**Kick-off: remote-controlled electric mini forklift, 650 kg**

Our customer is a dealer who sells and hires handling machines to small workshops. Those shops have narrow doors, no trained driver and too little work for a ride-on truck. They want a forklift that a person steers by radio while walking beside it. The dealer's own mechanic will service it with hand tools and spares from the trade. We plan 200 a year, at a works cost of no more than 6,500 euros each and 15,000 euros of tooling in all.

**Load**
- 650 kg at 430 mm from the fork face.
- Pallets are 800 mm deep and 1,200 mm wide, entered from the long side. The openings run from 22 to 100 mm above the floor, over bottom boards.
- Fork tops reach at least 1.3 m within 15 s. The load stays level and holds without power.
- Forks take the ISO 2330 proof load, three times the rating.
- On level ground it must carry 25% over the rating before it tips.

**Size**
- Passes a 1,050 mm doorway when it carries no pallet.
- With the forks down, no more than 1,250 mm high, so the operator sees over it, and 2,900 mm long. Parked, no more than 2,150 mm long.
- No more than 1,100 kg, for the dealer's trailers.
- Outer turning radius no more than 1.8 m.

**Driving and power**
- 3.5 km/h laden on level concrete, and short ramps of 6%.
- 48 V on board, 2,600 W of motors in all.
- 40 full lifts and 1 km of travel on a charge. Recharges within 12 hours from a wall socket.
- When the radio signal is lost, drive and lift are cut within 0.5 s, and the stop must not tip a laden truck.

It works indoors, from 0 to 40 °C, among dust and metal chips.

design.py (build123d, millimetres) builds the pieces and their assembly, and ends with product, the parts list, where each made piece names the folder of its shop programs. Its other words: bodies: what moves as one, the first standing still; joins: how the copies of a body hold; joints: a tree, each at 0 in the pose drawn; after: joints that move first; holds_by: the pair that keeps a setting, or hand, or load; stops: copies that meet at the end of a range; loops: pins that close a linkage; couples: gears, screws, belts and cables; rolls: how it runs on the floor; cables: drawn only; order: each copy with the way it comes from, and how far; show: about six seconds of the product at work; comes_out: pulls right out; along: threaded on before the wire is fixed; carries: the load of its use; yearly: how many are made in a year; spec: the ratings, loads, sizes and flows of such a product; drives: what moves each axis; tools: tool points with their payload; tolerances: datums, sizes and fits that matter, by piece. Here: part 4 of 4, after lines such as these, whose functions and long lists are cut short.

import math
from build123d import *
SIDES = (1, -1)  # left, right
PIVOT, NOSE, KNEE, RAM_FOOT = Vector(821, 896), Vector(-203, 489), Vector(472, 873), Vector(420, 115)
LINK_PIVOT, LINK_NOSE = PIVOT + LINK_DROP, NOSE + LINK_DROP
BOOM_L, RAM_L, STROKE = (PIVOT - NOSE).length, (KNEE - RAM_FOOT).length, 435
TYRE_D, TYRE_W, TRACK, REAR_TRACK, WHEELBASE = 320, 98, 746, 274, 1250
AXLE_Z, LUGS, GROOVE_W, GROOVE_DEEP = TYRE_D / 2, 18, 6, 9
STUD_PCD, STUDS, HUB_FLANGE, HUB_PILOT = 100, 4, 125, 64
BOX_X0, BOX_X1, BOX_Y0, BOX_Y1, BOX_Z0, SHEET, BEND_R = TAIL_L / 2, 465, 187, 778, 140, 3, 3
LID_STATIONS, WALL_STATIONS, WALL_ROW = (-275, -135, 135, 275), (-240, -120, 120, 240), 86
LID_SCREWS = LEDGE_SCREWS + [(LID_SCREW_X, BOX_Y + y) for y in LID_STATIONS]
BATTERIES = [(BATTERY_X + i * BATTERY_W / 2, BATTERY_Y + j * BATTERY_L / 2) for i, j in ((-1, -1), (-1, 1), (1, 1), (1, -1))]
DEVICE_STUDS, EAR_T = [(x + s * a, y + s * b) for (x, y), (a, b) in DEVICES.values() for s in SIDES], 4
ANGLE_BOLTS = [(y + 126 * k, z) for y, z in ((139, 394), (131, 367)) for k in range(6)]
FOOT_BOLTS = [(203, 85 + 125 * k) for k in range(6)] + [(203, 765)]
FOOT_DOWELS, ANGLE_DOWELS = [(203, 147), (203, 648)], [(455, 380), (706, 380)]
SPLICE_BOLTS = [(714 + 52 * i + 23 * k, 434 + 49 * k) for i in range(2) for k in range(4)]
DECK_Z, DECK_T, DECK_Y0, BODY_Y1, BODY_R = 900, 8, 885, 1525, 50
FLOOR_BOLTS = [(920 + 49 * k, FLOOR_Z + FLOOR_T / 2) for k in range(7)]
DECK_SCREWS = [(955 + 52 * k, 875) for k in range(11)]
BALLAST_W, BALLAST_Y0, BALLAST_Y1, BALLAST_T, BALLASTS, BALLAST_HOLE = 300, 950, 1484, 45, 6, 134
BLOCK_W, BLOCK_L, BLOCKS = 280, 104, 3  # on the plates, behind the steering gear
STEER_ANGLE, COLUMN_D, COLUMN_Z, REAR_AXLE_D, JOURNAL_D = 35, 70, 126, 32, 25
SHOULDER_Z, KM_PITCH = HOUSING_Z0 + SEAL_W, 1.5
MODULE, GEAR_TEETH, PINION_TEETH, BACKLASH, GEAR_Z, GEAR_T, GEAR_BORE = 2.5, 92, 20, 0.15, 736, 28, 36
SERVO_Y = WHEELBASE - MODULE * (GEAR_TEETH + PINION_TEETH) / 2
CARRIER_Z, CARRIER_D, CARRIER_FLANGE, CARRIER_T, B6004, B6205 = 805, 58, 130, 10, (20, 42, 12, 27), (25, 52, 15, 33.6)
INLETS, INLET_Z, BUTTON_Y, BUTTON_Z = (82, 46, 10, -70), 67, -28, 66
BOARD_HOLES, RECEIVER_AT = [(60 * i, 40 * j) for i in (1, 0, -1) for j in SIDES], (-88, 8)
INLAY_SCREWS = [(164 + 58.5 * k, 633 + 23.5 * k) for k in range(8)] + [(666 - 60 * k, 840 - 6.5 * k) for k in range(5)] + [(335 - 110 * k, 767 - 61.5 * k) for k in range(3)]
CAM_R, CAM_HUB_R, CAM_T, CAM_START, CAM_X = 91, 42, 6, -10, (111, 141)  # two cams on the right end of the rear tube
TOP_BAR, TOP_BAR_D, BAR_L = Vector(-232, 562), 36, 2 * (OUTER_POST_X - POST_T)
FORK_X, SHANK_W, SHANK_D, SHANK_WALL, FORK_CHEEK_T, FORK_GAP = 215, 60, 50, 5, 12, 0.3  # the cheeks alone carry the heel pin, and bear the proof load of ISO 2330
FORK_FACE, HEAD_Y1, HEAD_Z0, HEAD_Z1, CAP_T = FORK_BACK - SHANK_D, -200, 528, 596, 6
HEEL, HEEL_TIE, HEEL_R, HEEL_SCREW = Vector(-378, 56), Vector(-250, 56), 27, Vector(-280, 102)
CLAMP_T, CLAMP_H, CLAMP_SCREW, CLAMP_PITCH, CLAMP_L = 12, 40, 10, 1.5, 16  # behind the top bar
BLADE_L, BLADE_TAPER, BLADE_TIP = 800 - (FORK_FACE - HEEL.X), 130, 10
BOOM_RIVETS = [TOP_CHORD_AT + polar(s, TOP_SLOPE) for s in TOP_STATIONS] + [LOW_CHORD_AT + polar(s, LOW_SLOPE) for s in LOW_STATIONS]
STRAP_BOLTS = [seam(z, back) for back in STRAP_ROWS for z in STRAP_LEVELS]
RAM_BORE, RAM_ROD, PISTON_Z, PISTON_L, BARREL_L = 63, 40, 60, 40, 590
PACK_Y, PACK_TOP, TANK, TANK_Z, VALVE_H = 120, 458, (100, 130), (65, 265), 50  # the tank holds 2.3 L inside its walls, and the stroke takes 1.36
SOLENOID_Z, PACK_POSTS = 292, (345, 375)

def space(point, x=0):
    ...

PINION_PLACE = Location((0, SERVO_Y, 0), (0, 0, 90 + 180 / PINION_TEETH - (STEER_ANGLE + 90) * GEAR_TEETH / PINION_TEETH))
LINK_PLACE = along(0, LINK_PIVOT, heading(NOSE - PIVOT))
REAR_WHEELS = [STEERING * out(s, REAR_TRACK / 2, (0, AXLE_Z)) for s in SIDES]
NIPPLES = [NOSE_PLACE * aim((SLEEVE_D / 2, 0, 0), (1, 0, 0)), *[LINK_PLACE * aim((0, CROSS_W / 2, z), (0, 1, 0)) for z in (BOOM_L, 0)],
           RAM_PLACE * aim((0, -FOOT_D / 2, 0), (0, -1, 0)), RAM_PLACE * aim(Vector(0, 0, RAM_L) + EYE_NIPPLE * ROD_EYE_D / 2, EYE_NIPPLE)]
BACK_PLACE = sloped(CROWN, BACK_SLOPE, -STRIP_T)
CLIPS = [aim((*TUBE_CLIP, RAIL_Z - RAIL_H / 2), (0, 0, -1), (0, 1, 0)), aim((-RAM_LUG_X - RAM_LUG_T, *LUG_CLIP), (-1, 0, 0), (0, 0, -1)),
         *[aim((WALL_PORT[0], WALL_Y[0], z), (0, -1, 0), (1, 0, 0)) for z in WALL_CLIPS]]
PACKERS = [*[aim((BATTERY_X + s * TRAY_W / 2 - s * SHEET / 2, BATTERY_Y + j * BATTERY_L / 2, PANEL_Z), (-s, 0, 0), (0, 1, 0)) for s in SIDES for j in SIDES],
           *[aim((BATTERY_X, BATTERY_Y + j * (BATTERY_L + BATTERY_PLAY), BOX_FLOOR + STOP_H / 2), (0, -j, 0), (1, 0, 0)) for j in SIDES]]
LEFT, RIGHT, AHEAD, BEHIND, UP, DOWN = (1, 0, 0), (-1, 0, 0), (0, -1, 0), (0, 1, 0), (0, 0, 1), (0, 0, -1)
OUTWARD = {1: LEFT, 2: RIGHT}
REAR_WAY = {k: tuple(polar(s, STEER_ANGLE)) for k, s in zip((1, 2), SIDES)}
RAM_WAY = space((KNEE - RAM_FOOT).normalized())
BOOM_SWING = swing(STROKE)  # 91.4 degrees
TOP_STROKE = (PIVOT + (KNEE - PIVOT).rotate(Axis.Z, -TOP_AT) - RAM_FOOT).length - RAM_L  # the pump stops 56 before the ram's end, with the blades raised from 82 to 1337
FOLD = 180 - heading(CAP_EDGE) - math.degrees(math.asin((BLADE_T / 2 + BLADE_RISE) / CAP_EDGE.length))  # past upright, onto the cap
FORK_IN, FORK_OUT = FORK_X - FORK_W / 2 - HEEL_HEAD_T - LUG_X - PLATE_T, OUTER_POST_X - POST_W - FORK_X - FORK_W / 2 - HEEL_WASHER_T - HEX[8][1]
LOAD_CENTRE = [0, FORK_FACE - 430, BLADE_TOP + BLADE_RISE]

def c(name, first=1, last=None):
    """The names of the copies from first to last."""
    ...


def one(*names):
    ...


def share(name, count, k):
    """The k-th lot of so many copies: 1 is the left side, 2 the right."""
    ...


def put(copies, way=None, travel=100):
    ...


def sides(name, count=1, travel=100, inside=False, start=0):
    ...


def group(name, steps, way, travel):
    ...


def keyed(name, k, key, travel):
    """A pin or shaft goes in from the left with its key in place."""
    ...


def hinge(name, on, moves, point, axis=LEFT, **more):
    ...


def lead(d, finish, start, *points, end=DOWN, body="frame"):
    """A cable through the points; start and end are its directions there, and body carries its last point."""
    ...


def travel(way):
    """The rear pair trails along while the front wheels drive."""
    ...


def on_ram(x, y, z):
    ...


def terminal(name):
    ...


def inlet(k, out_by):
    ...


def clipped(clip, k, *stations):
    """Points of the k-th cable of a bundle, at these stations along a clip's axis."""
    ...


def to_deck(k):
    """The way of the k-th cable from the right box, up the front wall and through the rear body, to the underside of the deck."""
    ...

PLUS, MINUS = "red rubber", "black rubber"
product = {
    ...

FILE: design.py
    "joints": [
        hinge("left wheel", "frame", "left wheel", (TRACK / 2, 0, AXLE_Z)),
        hinge("right wheel", "frame", "right wheel", (-TRACK / 2, 0, AXLE_Z)),
        hinge("steer", "frame", "steering", (0, WHEELBASE, SHOULDER_Z), UP, range=[-180 - STEER_ANGLE, 180 - STEER_ANGLE]),
        hinge("pinion", "frame", "pinion", (0, SERVO_Y, CARRIER_Z), UP),
        hinge("left rear wheel", "steering", "left rear wheel", REAR_WHEELS[0].position, REAR_WAY[1]),
        hinge("right rear wheel", "steering", "right rear wheel", REAR_WHEELS[1].position, REAR_WAY[1]),
        # The two loops give the ram foot its 15 degrees, and the link and the carriage the boom's swing; they stand here without a range
        hinge("ram foot", "frame", "barrel", space(RAM_FOOT)),
        {"name": "lift", "type": "slide", "on": "barrel", "moves": "rod", "at": list(on_ram(0, 0, BARREL_L)), "axis": RAM_WAY, "range": [0, STROKE]},
        hinge("boom", "frame", "boom", space(PIVOT), RIGHT, range=[0, BOOM_SWING]),
        hinge("link", "frame", "link", space(LINK_PIVOT), RIGHT),
        hinge("carriage", "boom", "carriage", space(NOSE)),
        # A blade that is down rests on its heel bar, which bears the load; the friction only keeps an empty one folded.
        *[joint for k, s, side in zip(OUTWARD, SIDES, ("left", "right")) for joint in (
            {"name": f"{side} spread", "type": "slide", "on": "carriage", "moves": f"{side} fork", "at": space(TOP_BAR, s * FORK_X), "axis": [s, 0, 0], "range": [-FORK_IN, FORK_OUT],
             "after": {f"{side} clamp": 360}, "holds_by": [f"Clamp screw-{k}", "Top bar-1"]},
            {"name": f"{side} clamp", "type": "screw", "on": f"{side} fork", "moves": f"{side} clamp", "at": [s * FORK_X, HEAD_Y1, TOP_BAR.Y], "axis": list(BEHIND), "pitch": CLAMP_PITCH,
             "range": [0, 360 * CLAMP_L / CLAMP_PITCH], "comes_out": True},
            hinge(f"{side} fold", f"{side} fork", f"{side} blade", space(HEEL, s * FORK_X), RIGHT, range=[0, FOLD], holds_by=[f"Friction washer-{k}", f"Fork cheek-{k}"]))],
    ],
    "loops": [{"between": ["rod", "boom"], "at": space(KNEE), "axis": LEFT}, {"between": ["link", "carriage"], "at": space(LINK_NOSE), "axis": LEFT}],
    "couples": [{"follows": "pinion", "drive": "steer", "ratio": -GEAR_TEETH / PINION_TEETH, "between": ["Pinion shaft-1", "Steering gear-1"]}],
    "stops": [
        *[{"joint": "lift", "at": end, "between": ["Ram rod-1", "Ram barrel-1"]} for end in (0, STROKE)],
        *[stop for k, side, post in ((1, "left", "Left post-1"), (2, "right", "Right post-1")) for stop in (
            {"joint": f"{side} spread", "at": -FORK_IN, "between": [f"Tie pin-{k}", f"Carriage lug-{k}"]},
            {"joint": f"{side} spread", "at": FORK_OUT, "between": [f"Heel bolt-{2 * k}", post]},
            {"joint": f"{side} fold", "at": 0, "between": [f"Blade-{k}", f"Heel bar-{k}"]},
            {"joint": f"{side} fold", "at": FOLD, "between": [f"Blade-{k}", f"Fork cap-{k}"]})],
    ],
    "drives": [
        # 1200 W at 3000 rpm is 3.8 N m; 40:1 at 90% gives 69 N m a wheel at 29 A, and 140 at the controller's 60 A; 75 rpm is 4.5 km/h.
        # Laden, the rated torque serves for level floors and slopes to 3%. 7% asks 113 N m and 48 A, and is short duty: ramps of 5 minutes at most.
        # The brake's 6 N m holds 9%, and with the rolling resistance stops the laden truck at 0.13 g; it tips forward at 0.2 g with the boom level.
        # One motor drives both wheels through the axle's differential; it is listed as a drive for each
        *[{"joint": f"{side} wheel", "by": ["Traction motor-1", f"Half shaft-{k}"], "rated": 69, "peak": 140, "speed": 450, "brake": True} for k, side in ((1, "left"), (2, "right"))],
        # 33 N m at 40 rpm from the servo, times 4.6 at 97%. It needs no brake: the rear pair has no trail.
        {"joint": "steer", "by": ["Servo gearbox-1", "Servo shaft-1"], "rated": 148, "peak": 220, "speed": 52, "brake": False},
        # A 63 bore at 96 bar, and at the relief valve's 100. The ram's lever runs from 347 to 203, and the load asks 22 to 26 kN, or 83 bar at most.
        # 6.7 L/min is 36 mm/s, 1.08 kW in the oil; at the forks that is 120 mm/s in the mean, and 195 at the top, where the top switch ends the stroke.
        # With the boom level the relief valve opens at 880 kg, and the truck would tip at 930.
        # The brake is the check valve, which holds the load without power
        {"joint": "lift", "by": ["Ram barrel-1", "Ram rod-1"], "rated": 30000, "peak": 31000, "speed": 36, "brake": True},
    ],
    "tools": [{"on": "Blade-1", "at": LOAD_CENTRE, "payload_kg": 650}],
    "rolls": {"along": list(AHEAD), "wheels": [["left wheel", "Tyre-1"], ["right wheel", "Tyre-2"]]},
    # 48 V rail: four 12 V 32 Ah blocks -> 80 A fuse on the blocks -> isolator -> main contactor, 16 mm2; 74 A at the rated loads, and 105 A for a minute. The charge socket has a 10 A fuse.
    #   100 ohms across the main contactor charge the controller and the servo before it closes
    #   traction motor, 60 A peak: the traction controller, three phase leads; its Hall sensors: the controller's sensor socket
    #   pump motor, 38 A, with a thermal cut-out: pump contactor and 40 A fuse, two leads of 10 mm2 with a slack loop between the clip and the ram
    #   steering servo with its driver and encoder, 6 A: main contactor, 10 A fuse, a two-core cable; command, enable and "within 30 degrees of straight": J6 of the relay board
    # 12 V rail: the converter, fed behind the isolator through a 5 A fuse -> J1 -> the board's 5 A fuse; 3.8 A. The receiver on J7 and the two boom switches on J5 are always fed.
    #   stop chain, all contacts: stop button (two NC, J3) -> the receiver's stop relay, which opens on the handset's stop key or 0.3 s after the signal is lost -> K1, which holds itself -> COILS
    #   K1 picks up only through the sticks' neutral relay, the green button (J2) and the main contactor's mirror contact, so nothing restarts by itself, or with a welded contactor
    #   COILS feeds the main coil (0.7 A), the enables of controller and servo, and the plus of the brake (1.5 A), whose minus the controller switches: a stop cuts all of them
    #   pump coil (K2, fed by the top switch) and lowering valve (K3), 0.7 A each, from COILS; throttle, cut to a third unless the boom is low and the steering straight; reverse: J4, the control loom
    # The cores of the loom, and of the coil, valve, brake and sensor cables, are drawn as one cable each, and the loom's splices at the controller's signal socket
    # Power cables end in ring lugs, all others in keyed plugs. The P-clips open, and the plugs pass the grommets, so the harness is made and tested on the bench, and the deck unplugs.
    "cables": [
        lead(8, PLUS, BEHIND, (340, 465, 322), (340, 513, 322), end=BEHIND),
        lead(8, PLUS, LEFT, (340, 733, 322), (379, 733, 325), (418, 733, 322), end=LEFT),
        lead(8, PLUS, AHEAD, (418, 513, 322), (418, 465, 322), end=AHEAD),
        lead(8, PLUS, BEHIND, (340, 245, 322), (342, 292, 324), (364, 322, 326), end=(1, 0.4, 0)),
        lead(8, PLUS, RIGHT, (364, 368, 326), (328, 350, 324), (318, 290, 322), (318, 236, 323), (321, 214, 318), (326, 206, 288), (332, 206, 240), (295, 211, 208), (225, 236, 212), (135, 312, 232), *clipped(0, 0, 25, 0, -25),
             (-110, 308, 230), (-225, 256, 216), (-295, 238, 212), (-335, 246, 232), (-335, 330, 262), (-325, 560, 262), (-360, 680, 262), (-408, 735, 239), end=(-0.3, 1, 0)),
        lead(8, MINUS, AHEAD, (418, 245, 322), (417, 215, 318), (412, 205, 288), (398, 198, 235), (358, 198, 198), (295, 211, 192), (220, 246, 198), (135, 324, 226), *clipped(0, 1, 25, 0, -25), (-110, 318, 222),
             (-225, 246, 204), (-295, 224, 212), (-370, 232, 225), (-412, 290, 232), (-393, 365, 209), end=(0.3, 1, -0.3)),
        lead(4, PLUS, LEFT, (394, 368, 326), (422, 396, 320), (428, 440, 318), (428, 705, 318), (428, 728, 318), (428, 750, 319), (432, 767, 302), (442, 766, 266), (434, 767, 246), end=(-1, 0, -0.6)),
        lead(4, MINUS, LEFT, (418, 245, 321), (431, 275, 318), (433, 315, 318), (433, 705, 318), (433, 728, 318), (433, 750, 319), (440, 767, 302), (451, 766, 258), (435, 767, 234), end=(-1, 0, -0.3)),
        lead(8, PLUS, AHEAD, (-432, 735, 239), (-425, 600, 255), (-405, 510, 250), (-379, 477, 235), end=(0.6, -1, -0.3)),
        lead(8, PLUS, AHEAD, (-351, 477, 235), (-368, 435, 228), (-393, 405, 209), end=(-0.6, -1, -0.4)),
        lead(8, PLUS, BEHIND, (-351, 477, 235), (-351, 542, 235), end=BEHIND),
        lead(4, PLUS, RIGHT, (-379, 477, 233), (-415, 474, 215), (-434, 468, 170), end=DOWN),
        lead(4, PLUS, (-0.4, -1, 0), (-351, 477, 233), (-385, 450, 225), (-422, 448, 205), (-434, 448, 170), end=DOWN),
        lead(8, PLUS, RIGHT, (-379, 542, 235), (-416, 532, 218), (-434, 527, 178), end=DOWN),
        lead(8, PLUS, (0.3, 0.5, 1), (-434, 563, 178), (-412, 586, 208), (-365, 598, 214), (-295, 606, 208), (-190, 598, 214), (-105, 596, 230), *clipped(1, 0, 20, 0, -20), (-84, 706, 275), (-95, 685, 350),
             (-98, 630, 425), on_ram(-58, PACK_Y + 20, PACK_POSTS[0]), end=LEFT, body="barrel"),
        lead(8, MINUS, (-0.6, 1, 0.3), (-393, 365, 209), (-405, 440, 203), (-402, 555, 192), (-370, 594, 194), (-295, 598, 192), (-190, 604, 198), (-110, 604, 220), *clipped(1, 1, 20, 0, -20),
             (-94, 718, 270), (-108, 700, 360), (-108, 636, 452), on_ram(-58, PACK_Y + 20, PACK_POSTS[1]), end=LEFT, body="barrel"),
        *[lead(6, "blue rubber", (0, -1, 0.4), (-348, 285 + 30 * k, 208), (-346 - 8 * k, 255, 212 - 4 * k), (-325, 226 + 6 * k, 200 - 4 * k), (-295, 220 + 8 * k, 196 - 4 * k), (-215, 230 + 6 * k, 180 - 4 * k),
               (-166 + 11 * k, 195, 165), end=AHEAD) for k in range(3)],
        lead(5, MINUS, (0.5, -1, 0.4), (-348, 380, 209), (-328, 300, 215), (-318, 250, 206), (-295, 238, 202), (-200, 248, 186), (-155, 205, 177), end=AHEAD),
        lead(4, MINUS, (0.3, -1, 0.4), (-348, 380, 209), (-334, 300, 222), (-326, 240, 212), (-295, 213, 204), (-255, 208, 182), (-238, 183, 165), end=AHEAD),
        lead(5, PLUS, (-1, 1, 0), (-379, 477, 233), (-402, 515, 242), (-385, 600, 226), (-351, 637, 186), end=(0.6, 1, -0.6)),
        lead(5, PLUS, (1, 1, 0), (-351, 477, 234), (-330, 530, 232), (-328, 600, 218), (-333, 637, 186), end=(0, 1, -0.8)),
        lead(4, PLUS, (-0.5, 0, 1), (-351, 693, 185), (-378, 668, 208), (-405, 633, 188), end=(-0.4, -0.4, -1)),
        lead(5, MINUS, (-1, 1, 0.3), (-393, 365, 208), (-425, 440, 228), (-418, 590, 238), (-342, 665, 186), end=(1, 0.6, -0.8)),
        lead(4, MINUS, (-1, 1, 0.3), (-393, 365, 207), (-444, 440, 208), (-446, 590, 200), (-405, 633, 188), end=(1, 1, 0)),
        lead(5, MINUS, (0, 0, 1), (-365, 500, 233), (-358, 470, 258), (-348, 407, 208), end=(0, -0.5, -1)),
        lead(5, MINUS, (0, 0, 1), (-365, 565, 233), (-362, 500, 272), (-344, 435, 255), (-348, 407, 208), end=(0, -0.5, -1)),
        lead(5, MINUS, (0.5, 1, 0), (-348, 407, 209), (-318, 480, 205), (-318, 565, 200), (-295, 586, 200), (-190, 585, 205), (-100, 586, 222), *clipped(1, 2, 20, 0, -20),
             (-78, 718, 270), (-112, 660, 345), (-112, 600, 388), on_ram(-84, PACK_Y + 20, SOLENOID_Z), end=LEFT, body="barrel"),
        lead(10, MINUS, (0.3, 1, 0.8), (-348, 407, 211), (-312, 470, 240), (-312, 600, 240), (-345, 680, 228), *to_deck(0), (-92, 975, 917), (-112, 930, 910), (-70, 896, 907), (40, 925, 908), (110, 1020, 908),
             (108, 1130, 915), (86, 1240, 958), inlet(0, 24), end=BEHIND),
        lead(8, MINUS, (0, 1, 0.6), (-405, 677, 189), (-375, 718, 200), *to_deck(1), (-76, 970, 920), (-90, 935, 921), (-55, 912, 918), (30, 940, 912), (92, 1030, 907), (90, 1140, 908),
             (62, 1235, 950), (50, 1278, 967), inlet(1, 24), end=BEHIND),
        lead(7, MINUS, (-0.3, 0.3, 1), (-333, 693, 186), (-352, 712, 215), (-350, 735, 214), *to_deck(2), (-40, 1005, 918), (20, 1005, 910), (68, 1050, 906), (78, 1110, 906), (66, 1190, 915), (36, 1225, 930), end=RIGHT),
        lead(7, MINUS, AHEAD, (0, 1076, 1060), (14, 1052, 1040), (62, 1070, 975), (80, 1150, 935), (52, 1222, 940), (20, 1264, 956), inlet(2, 24), end=BEHIND),
        lead(4, MINUS, UP, (-CAM_X[0], 920, 642), (-104, 912, 664), *clipped(3, 3, -8, 0, 20), (-98, 884, 770), (-96, 912, 812), (-94, 940, 815), (-88, 982, 845), (-78, 1010, 885), (-79, 1013, 906), (-88, 1036, 916), (-105, 1085, 906),
             (-95, 1200, 915), (-72, 1266, 960), inlet(3, 24), end=BEHIND),
        lead(4, MINUS, UP, (-CAM_X[1], 920, 642), (-132, 910, 662), (-104, 912, 664), end=(1, 0, 0.5)),
        *[lead(6, MINUS, BEHIND, inlet(k, -8), (x, 1352, 960), terminal(name)) for k, (x, name) in enumerate(((76, "J4"), (30, "J1"), (24, "J6")))],
        lead(5, MINUS, BEHIND, inlet(3, -8), (-60, 1360, 975), (-30, 1440, 965), terminal("J5")),
        lead(5, MINUS, RIGHT, (99, 1387, 966), (30, 1392, 962), terminal("J2")),
        lead(5, MINUS, LEFT, (-99, 1387, 966), (-30, 1380, 960), terminal("J3")),
        lead(6, MINUS, UP, (-73, 1423, 950), (-57, 1424, 966), terminal("J7")),
        lead(6, MINUS, BEHIND, (350, 635, 362), (344, 700, 347), (334, 750, 346), (353, 769, 348), end=LEFT),
        lead(6, MINUS, LEFT, (401, 769, 348), (432, 782, 346), (475, 805, 270), (525, 795, 175), (505, 800, 128), (455, 820, 160), (428, 822, 222), (420, 792, 239), end=AHEAD),
        lead(6, MINUS, AHEAD, (306, 435, 365), (292, 365, 352), (268, 305, 349), (240, 260, 356), (215, 245, 400), (205, 275, 460), (215, 350, 430), (228, 440, 352), end=(0, 1, -0.5)),
    ],
    "order": [
        put(one("Tail tube")),
        put(c("Frame rail", 1, 4), AHEAD),
        put(one("Middle tube"), UP),
        put(c("Ram lug", 1, 2), UP, 250),
        put(c("Front plate", 1, 2), AHEAD),
        put(c("Ledge", 1, 2), UP),
        *group("battery tray", [put(one("Battery tray")), put(c("Battery stop", 1, 2), UP)], LEFT, 100),
        put(one("Power tray"), RIGHT),
        *sides("Box wall", travel=200),
        *sides("Wall screw", len(WALL_STATIONS), 30),
        *[step for k in OUTWARD for step in group(f"hanger {k}", [put(c("Hanger back", k)), put(share("Hanger cheek", 2, k), AHEAD)], AHEAD, 100)],
        put(c("Hanger bolt", 1, 8), AHEAD),
        put(one("Transaxle", "Traction motor", "Motor brake") + c("Half shaft", 1, 2), DOWN, 200),
        put(c("Saddle shim", 1, 4), AHEAD),
        *sides("Saddle bolt", 2, 75),
        *sides("Saddle nut", 2, 30, inside=True),
        *[put([f"Tyre-{k}", f"Rim-{k}"], OUTWARD[k], 150) for k in OUTWARD],
        *sides("Wheel nut", STUDS),
        put(c("Foot dowel", 1, 2 * len(FOOT_DOWELS)), UP),
        put(one("Left foot angle", "Right foot angle"), UP),
        put(c("Foot bolt", 1, 2 * len(FOOT_BOLTS)), UP),
        *[step for k in OUTWARD for step in group(f"upright {k}", [put(c("Upright", k)), put(c("Upright rib", k), OUTWARD[k])], UP, 200)],
        *sides("Angle dowel", len(ANGLE_DOWELS)),
        put(c("Gusset", 1, 2), AHEAD, 500),
        *sides("Angle bolt", len(ANGLE_BOLTS)),
        *sides("Strap"),
        *sides("Strap bolt", len(STRAP_BOLTS)),
        *sides("Splice plate"),
        *sides("Splice bolt", len(SPLICE_BOLTS)),
        put(c("Side plate", 1, 2), BEHIND, 500),
        *group("rear body", [put(one("Body floor")), put(one("Kingpin housing"), UP), put(one("Front wall", "Rear wall"), UP)], BEHIND, 650),
        *sides("Floor bolt", len(FLOOR_BOLTS)),
        put(one("Wall grommet"), BEHIND, 30),
        *[put(c(name, k + 1), place.z_axis.direction, 30) for k, place in enumerate(CLIPS) for name in ("Cable clip", "Clip screw")],
        put(c("Boom switch", 1, 2), AHEAD, 30),
        put(c("Switch screw", 1, 4), AHEAD, 30),
        put(one("Lower cup"), DOWN),
        put(one("Upper cup"), UP, 200),
        *group("kingpin", [
            put(one("Kingpin")),
            put(one("Kingpin seal"), UP, 450),
            put(one("Lower cone"), UP, 450),
            put(one("Rear axle"), REAR_WAY[1], 300),
            put(one("Axle set screw"), DOWN),
            *[step for k in OUTWARD for step in (
                *group(f"hub {k}", [put(c("Rear hub", k)), put([f"Hub inner ring-{2 * k - 1}", f"Hub outer ring-{2 * k - 1}"], REAR_WAY[3 - k]), put(c("Hub spacer", k), REAR_WAY[k]),
                                    put([f"Hub inner ring-{2 * k}", f"Hub outer ring-{2 * k}"], REAR_WAY[k])], REAR_WAY[k], 150),
                put(c("Hub nut", k), REAR_WAY[k]),
                put([f"Tyre-{k + 2}", f"Rim-{k + 2}"], REAR_WAY[k], 150),
                put(share("Wheel bolt", STUDS, k), REAR_WAY[k]))]], DOWN, 450),
        put(one("Upper cone"), UP, 200),
        put(one("Kingpin nut"), UP, 200),
        *[put(c("Ballast plate", k + 1), UP, 500) for k in range(BALLASTS)],
        *[put(c("Ballast block", k + 1), UP, 200) for k in range(BLOCKS)],
        put(one("Tie rod", "Rear tie rod"), UP, 500),
        put(c("Tie washer", 1, 2), UP, 200),
        put(c("Tie nut", 1, 2), UP, 200),
        put(one("Gear key"), REAR_WAY[1], 30),
        *[put(one(name), UP, 200) for name in ("Steering gear", "Gear washer", "Gear bolt")],
        *group("deck", [put(one("Deck")), put(c("Deck bearer", 1, 2), DOWN), put(one("Mesh block"), UP)], UP, 200),
        put(one("Deck grommet"), UP, 30),
        *sides("Deck screw", len(DECK_SCREWS)),
        *group("steering drive", [
            put(one("Pinion carrier")),
            put(["Pinion inner ring-1", "Pinion outer ring-1"], DOWN),
            put(one("Pinion spacer"), UP, 120),
            put(["Pinion inner ring-2", "Pinion outer ring-2"], UP),
            put(one("Pinion shaft"), DOWN, 150),
            put(one("Pinion key"), PINION_PLACE.x_axis.direction),
            put(one("Coupling"), UP),
            put(one("Coupling screw"), -PINION_PLACE.x_axis.direction),
            put(c("Servo pillar", 1, 4), UP),
            put(one("Servo gearbox", "Servo motor", "Angle sensor", "Servo shaft"), UP),
            put(c("Servo screw", 1, 4), DOWN, 100),
            put(c("Coupling screw", 2), -PINION_PLACE.x_axis.direction)], UP, 200),
        put(one("Mesh screw"), AHEAD, 30),
        put(c("Carrier washer", 1, 4), UP, 250),
        put(c("Carrier bolt", 1, 4), UP, 250),
        put(c("Hood spacer", 1, 3), UP),
        put(one("Cable hood"), AHEAD, 200),
        put(c("Hood bolt", 1, 3), UP, 200),
        *group("ram", [
            put(one("Ram barrel", "Ram rod", "Power pack")),
            *sides("Bush", start=6),
            put(one("Eye inner ring", "Eye outer ring"), LEFT),
            *[put(c("Grease nipple", k + 1), NIPPLES[k].z_axis.direction) for k in (3, 4)]], UP, 900),
        *keyed("Ram pin", 1, 1, 450),
        *sides("Pin washer", travel=60),
        *sides("Pin bolt", travel=60),
        {"group": "link", "steps": [
            put(one("Link cross tube")),
            put(c("Link side bar", 1, 2) + c("Link middle bar", 1, 2), LINK_PLACE.y_axis.direction),
            put(one("Link rear tube", "Link nose tube") + c("Link brace", 1, 2), LINK_PLACE.y_axis.direction),
            *[put(one(name), RIGHT) for name in ("Creep cam", "Top cam")],
            *[put(c("Bush", k + 2) + c("Bush", k + 4), OUTWARD[k]) for k in OUTWARD],
            put(c("Grease nipple", 2, 3), LINK_PLACE.y_axis.direction)]},
        {"put": ["@link"], "path": [[0, -40, 0], [0, 0, 900]]},
        *keyed("Link shaft", 1, 6, 450),
        *sides("Link washer"),
        *sides("Link nut"),
        *group("boom", [
            put(c("Boom side", 2)),
            put(c("Top chord", 2) + c("Low chord", 2) + one("Back strip"), LEFT),
            put(one("Top strip", "Low strip"), LEFT, 150),
            put(one("Top chord", "Low chord"), LEFT),
            put(one("Boom side"), LEFT),
            *sides("Boom rivet", len(BOOM_RIVETS)),
            put(one("Pivot sleeve", "Nose sleeve"), LEFT, 200),
            *sides("Knee boss"),
            *[put(c("Pivot inner ring", k) + c("Pivot outer ring", k), OUTWARD[k]) for k in OUTWARD],
            *sides("Collar"),
            *sides("Bush"),
            put(one("Grease nipple"), NIPPLES[0].z_axis.direction),
            put(one("Strip screw"), BACK_PLACE.z_axis.direction),
            *sides("Inlay"),
            *sides("Inlay screw", len(INLAY_SCREWS))], UP, 600),
        *keyed("Pivot shaft", 1, 5, 450),
        *sides("Pivot washer"),
        *sides("Pivot nut"),
        put(c("Collar screw", 1, 2), UP),
        *keyed("Knee pin", 1, 2, 300),
        *sides("Pin washer", start=2),
        *sides("Pin bolt", start=2),
        *group("carriage", [put(one("Top bar")), put(c("Carriage lug", 1, 2), BEHIND), put(one("Low rail", "Low tie"), AHEAD), put(c("Carriage face", 1, 2), AHEAD)], AHEAD, 200),
        *[step for k in (1, 2) for step in keyed("Carriage pin", k, k + 2, 300)],
        *[step for start in (4, 6) for name in ("Pin washer", "Pin bolt") for step in sides(name, start=start)],
        *[step for k in OUTWARD for step in group(f"fork {k}", [
            put(c("Fork shank", k)),
            put(c("Heel block", k), DOWN),
            put(c("Heel bar", k), DOWN),
            put(c("Inner cheek", k), OUTWARD[3 - k]),
            put(c("Fork cheek", k), OUTWARD[k]),
            put(c("Fork cap", k), UP),
            put(c("Clamp block", k), BEHIND),
            *sides("Cheek bolt", start=2 * k - 2),
            *group(f"blade {k}", [put(c("Blade", k)), put(c("Friction washer", k), OUTWARD[k])], DOWN, 100),
            put([f"Heel pin-{k}", f"Tie pin-{k}"], OUTWARD[3 - k]),
            put(c("Heel shim", k), OUTWARD[k]),
            put(c("Disc spring", k), OUTWARD[k]),
            put(share("Heel washer", 2, k), OUTWARD[k]),
            put(share("Heel bolt", 2, k), OUTWARD[k])], OUTWARD[k], 200)],
        put(c("Clamp screw", 1, 2), BEHIND, 30),
        put(one("Left post"), LEFT),
        put(one("Right post"), RIGHT),
        *sides("Post screw", 2),
        put(one("Box grommet"), LEFT, 30),
        put(c("Box grommet", 2, 4), RIGHT, 30),
        {"put": one("Charge socket"), "path": [[0, -40, 0], [0, 0, 200]]},
        {"put": one("Isolator"), "path": [[0, -40, 0], [0, 0, 200]]},
        put(c("Ring nut", 2, 3), BEHIND),
        put(c("Device stud", 1, len(DEVICE_STUDS)), DOWN, 30),
        put(one("Traction controller", "Main contactor", "Pump contactor", "Fuse holder", "Converter", "Pump fuse", "Precharge resistor"), UP, 250),
        put(c("Device nut", 1, len(DEVICE_STUDS)), UP, 250),
        *[put(c("Battery packer", k), place.z_axis.direction, 30) for k, place in enumerate(PACKERS, 1)],
        *[put(c("Battery", k + 1), UP, 250) for k in range(len(BATTERIES))],
        put(one("Hold down"), UP),
        put(c("Battery rod", 1, 2), UP, 200),
        put(c("Battery nut", 1, 2), UP),
        put(one("Main fuse"), UP),
        put(c("Fuse screw", 1, 2), UP),
        put(c("Lid rail", 1, 2), UP),
        *sides("Rail screw", len(WALL_STATIONS), 30),
        put(c("Box lid", 1, 2), UP),
        put(c("Lid screw", 1, 2 * len(LID_SCREWS)), UP),
        *group("control box", [
            put(one("Control case")),
            put(c("Box socket", 1, len(INLETS)), AHEAD),
            put(c("Socket nut", 1, len(INLETS)), BEHIND, 30),
            put(one("Relay board", "Receiver"), UP),
            put(c("Board screw", 1, len(BOARD_HOLES)), UP),
            put(one("Power button"), RIGHT, 40),
            put(one("Stop button"), LEFT, 40),
            put(one("Button ring"), LEFT),
            put(one("Ring nut"), RIGHT),
            put(one("Stop head"), RIGHT)], UP, 200),
        put(c("Sealing washer", 1, 4), UP, 200),
        put(c("Case screw", 1, 4), UP, 200),
        put(one("Control lid"), UP),
        put(c("Cover screw", 1, 4), UP),
        put(c("Box plug", 1, len(INLETS)), AHEAD, 20),
        put(one("Charger", "Charger plug"), UP),
    ],
    "show": [
        {"move": {"steer": -STEER_ANGLE}, "seconds": 0.7},
        {"move": travel(400), "seconds": 1},
        {"move": {"lift": TOP_STROKE}, "seconds": 2},
        {"move": {"lift": 40}, "seconds": 1.5},
        {"move": travel(0), "seconds": 1},
        {"move": {"steer": 0, "lift": 0}, "seconds": 0.8},
    ],
    "tolerances": {"together": [[plate, angle] for plate in ("Ledge", "Upright") for angle in ("Left foot angle", "Right foot angle")]},
    "carries": [{"on": ["Blade-1", "Blade-2"], "newtons": 6380}],
    "spec": {
        "grams": 880000,
        "size": [2 * BOX_X1, BODY_Y1 - HEEL.X + BLADE_L, None],
        "volts": 48, "watts": 2600,
        "loads": [{"on": f"Blade-{k}", "newtons": 3190, "way": list(DOWN), "at": [s * FORK_X, *LOAD_CENTRE[1:]]} for k, s in zip((1, 2), SIDES)],
    },
}
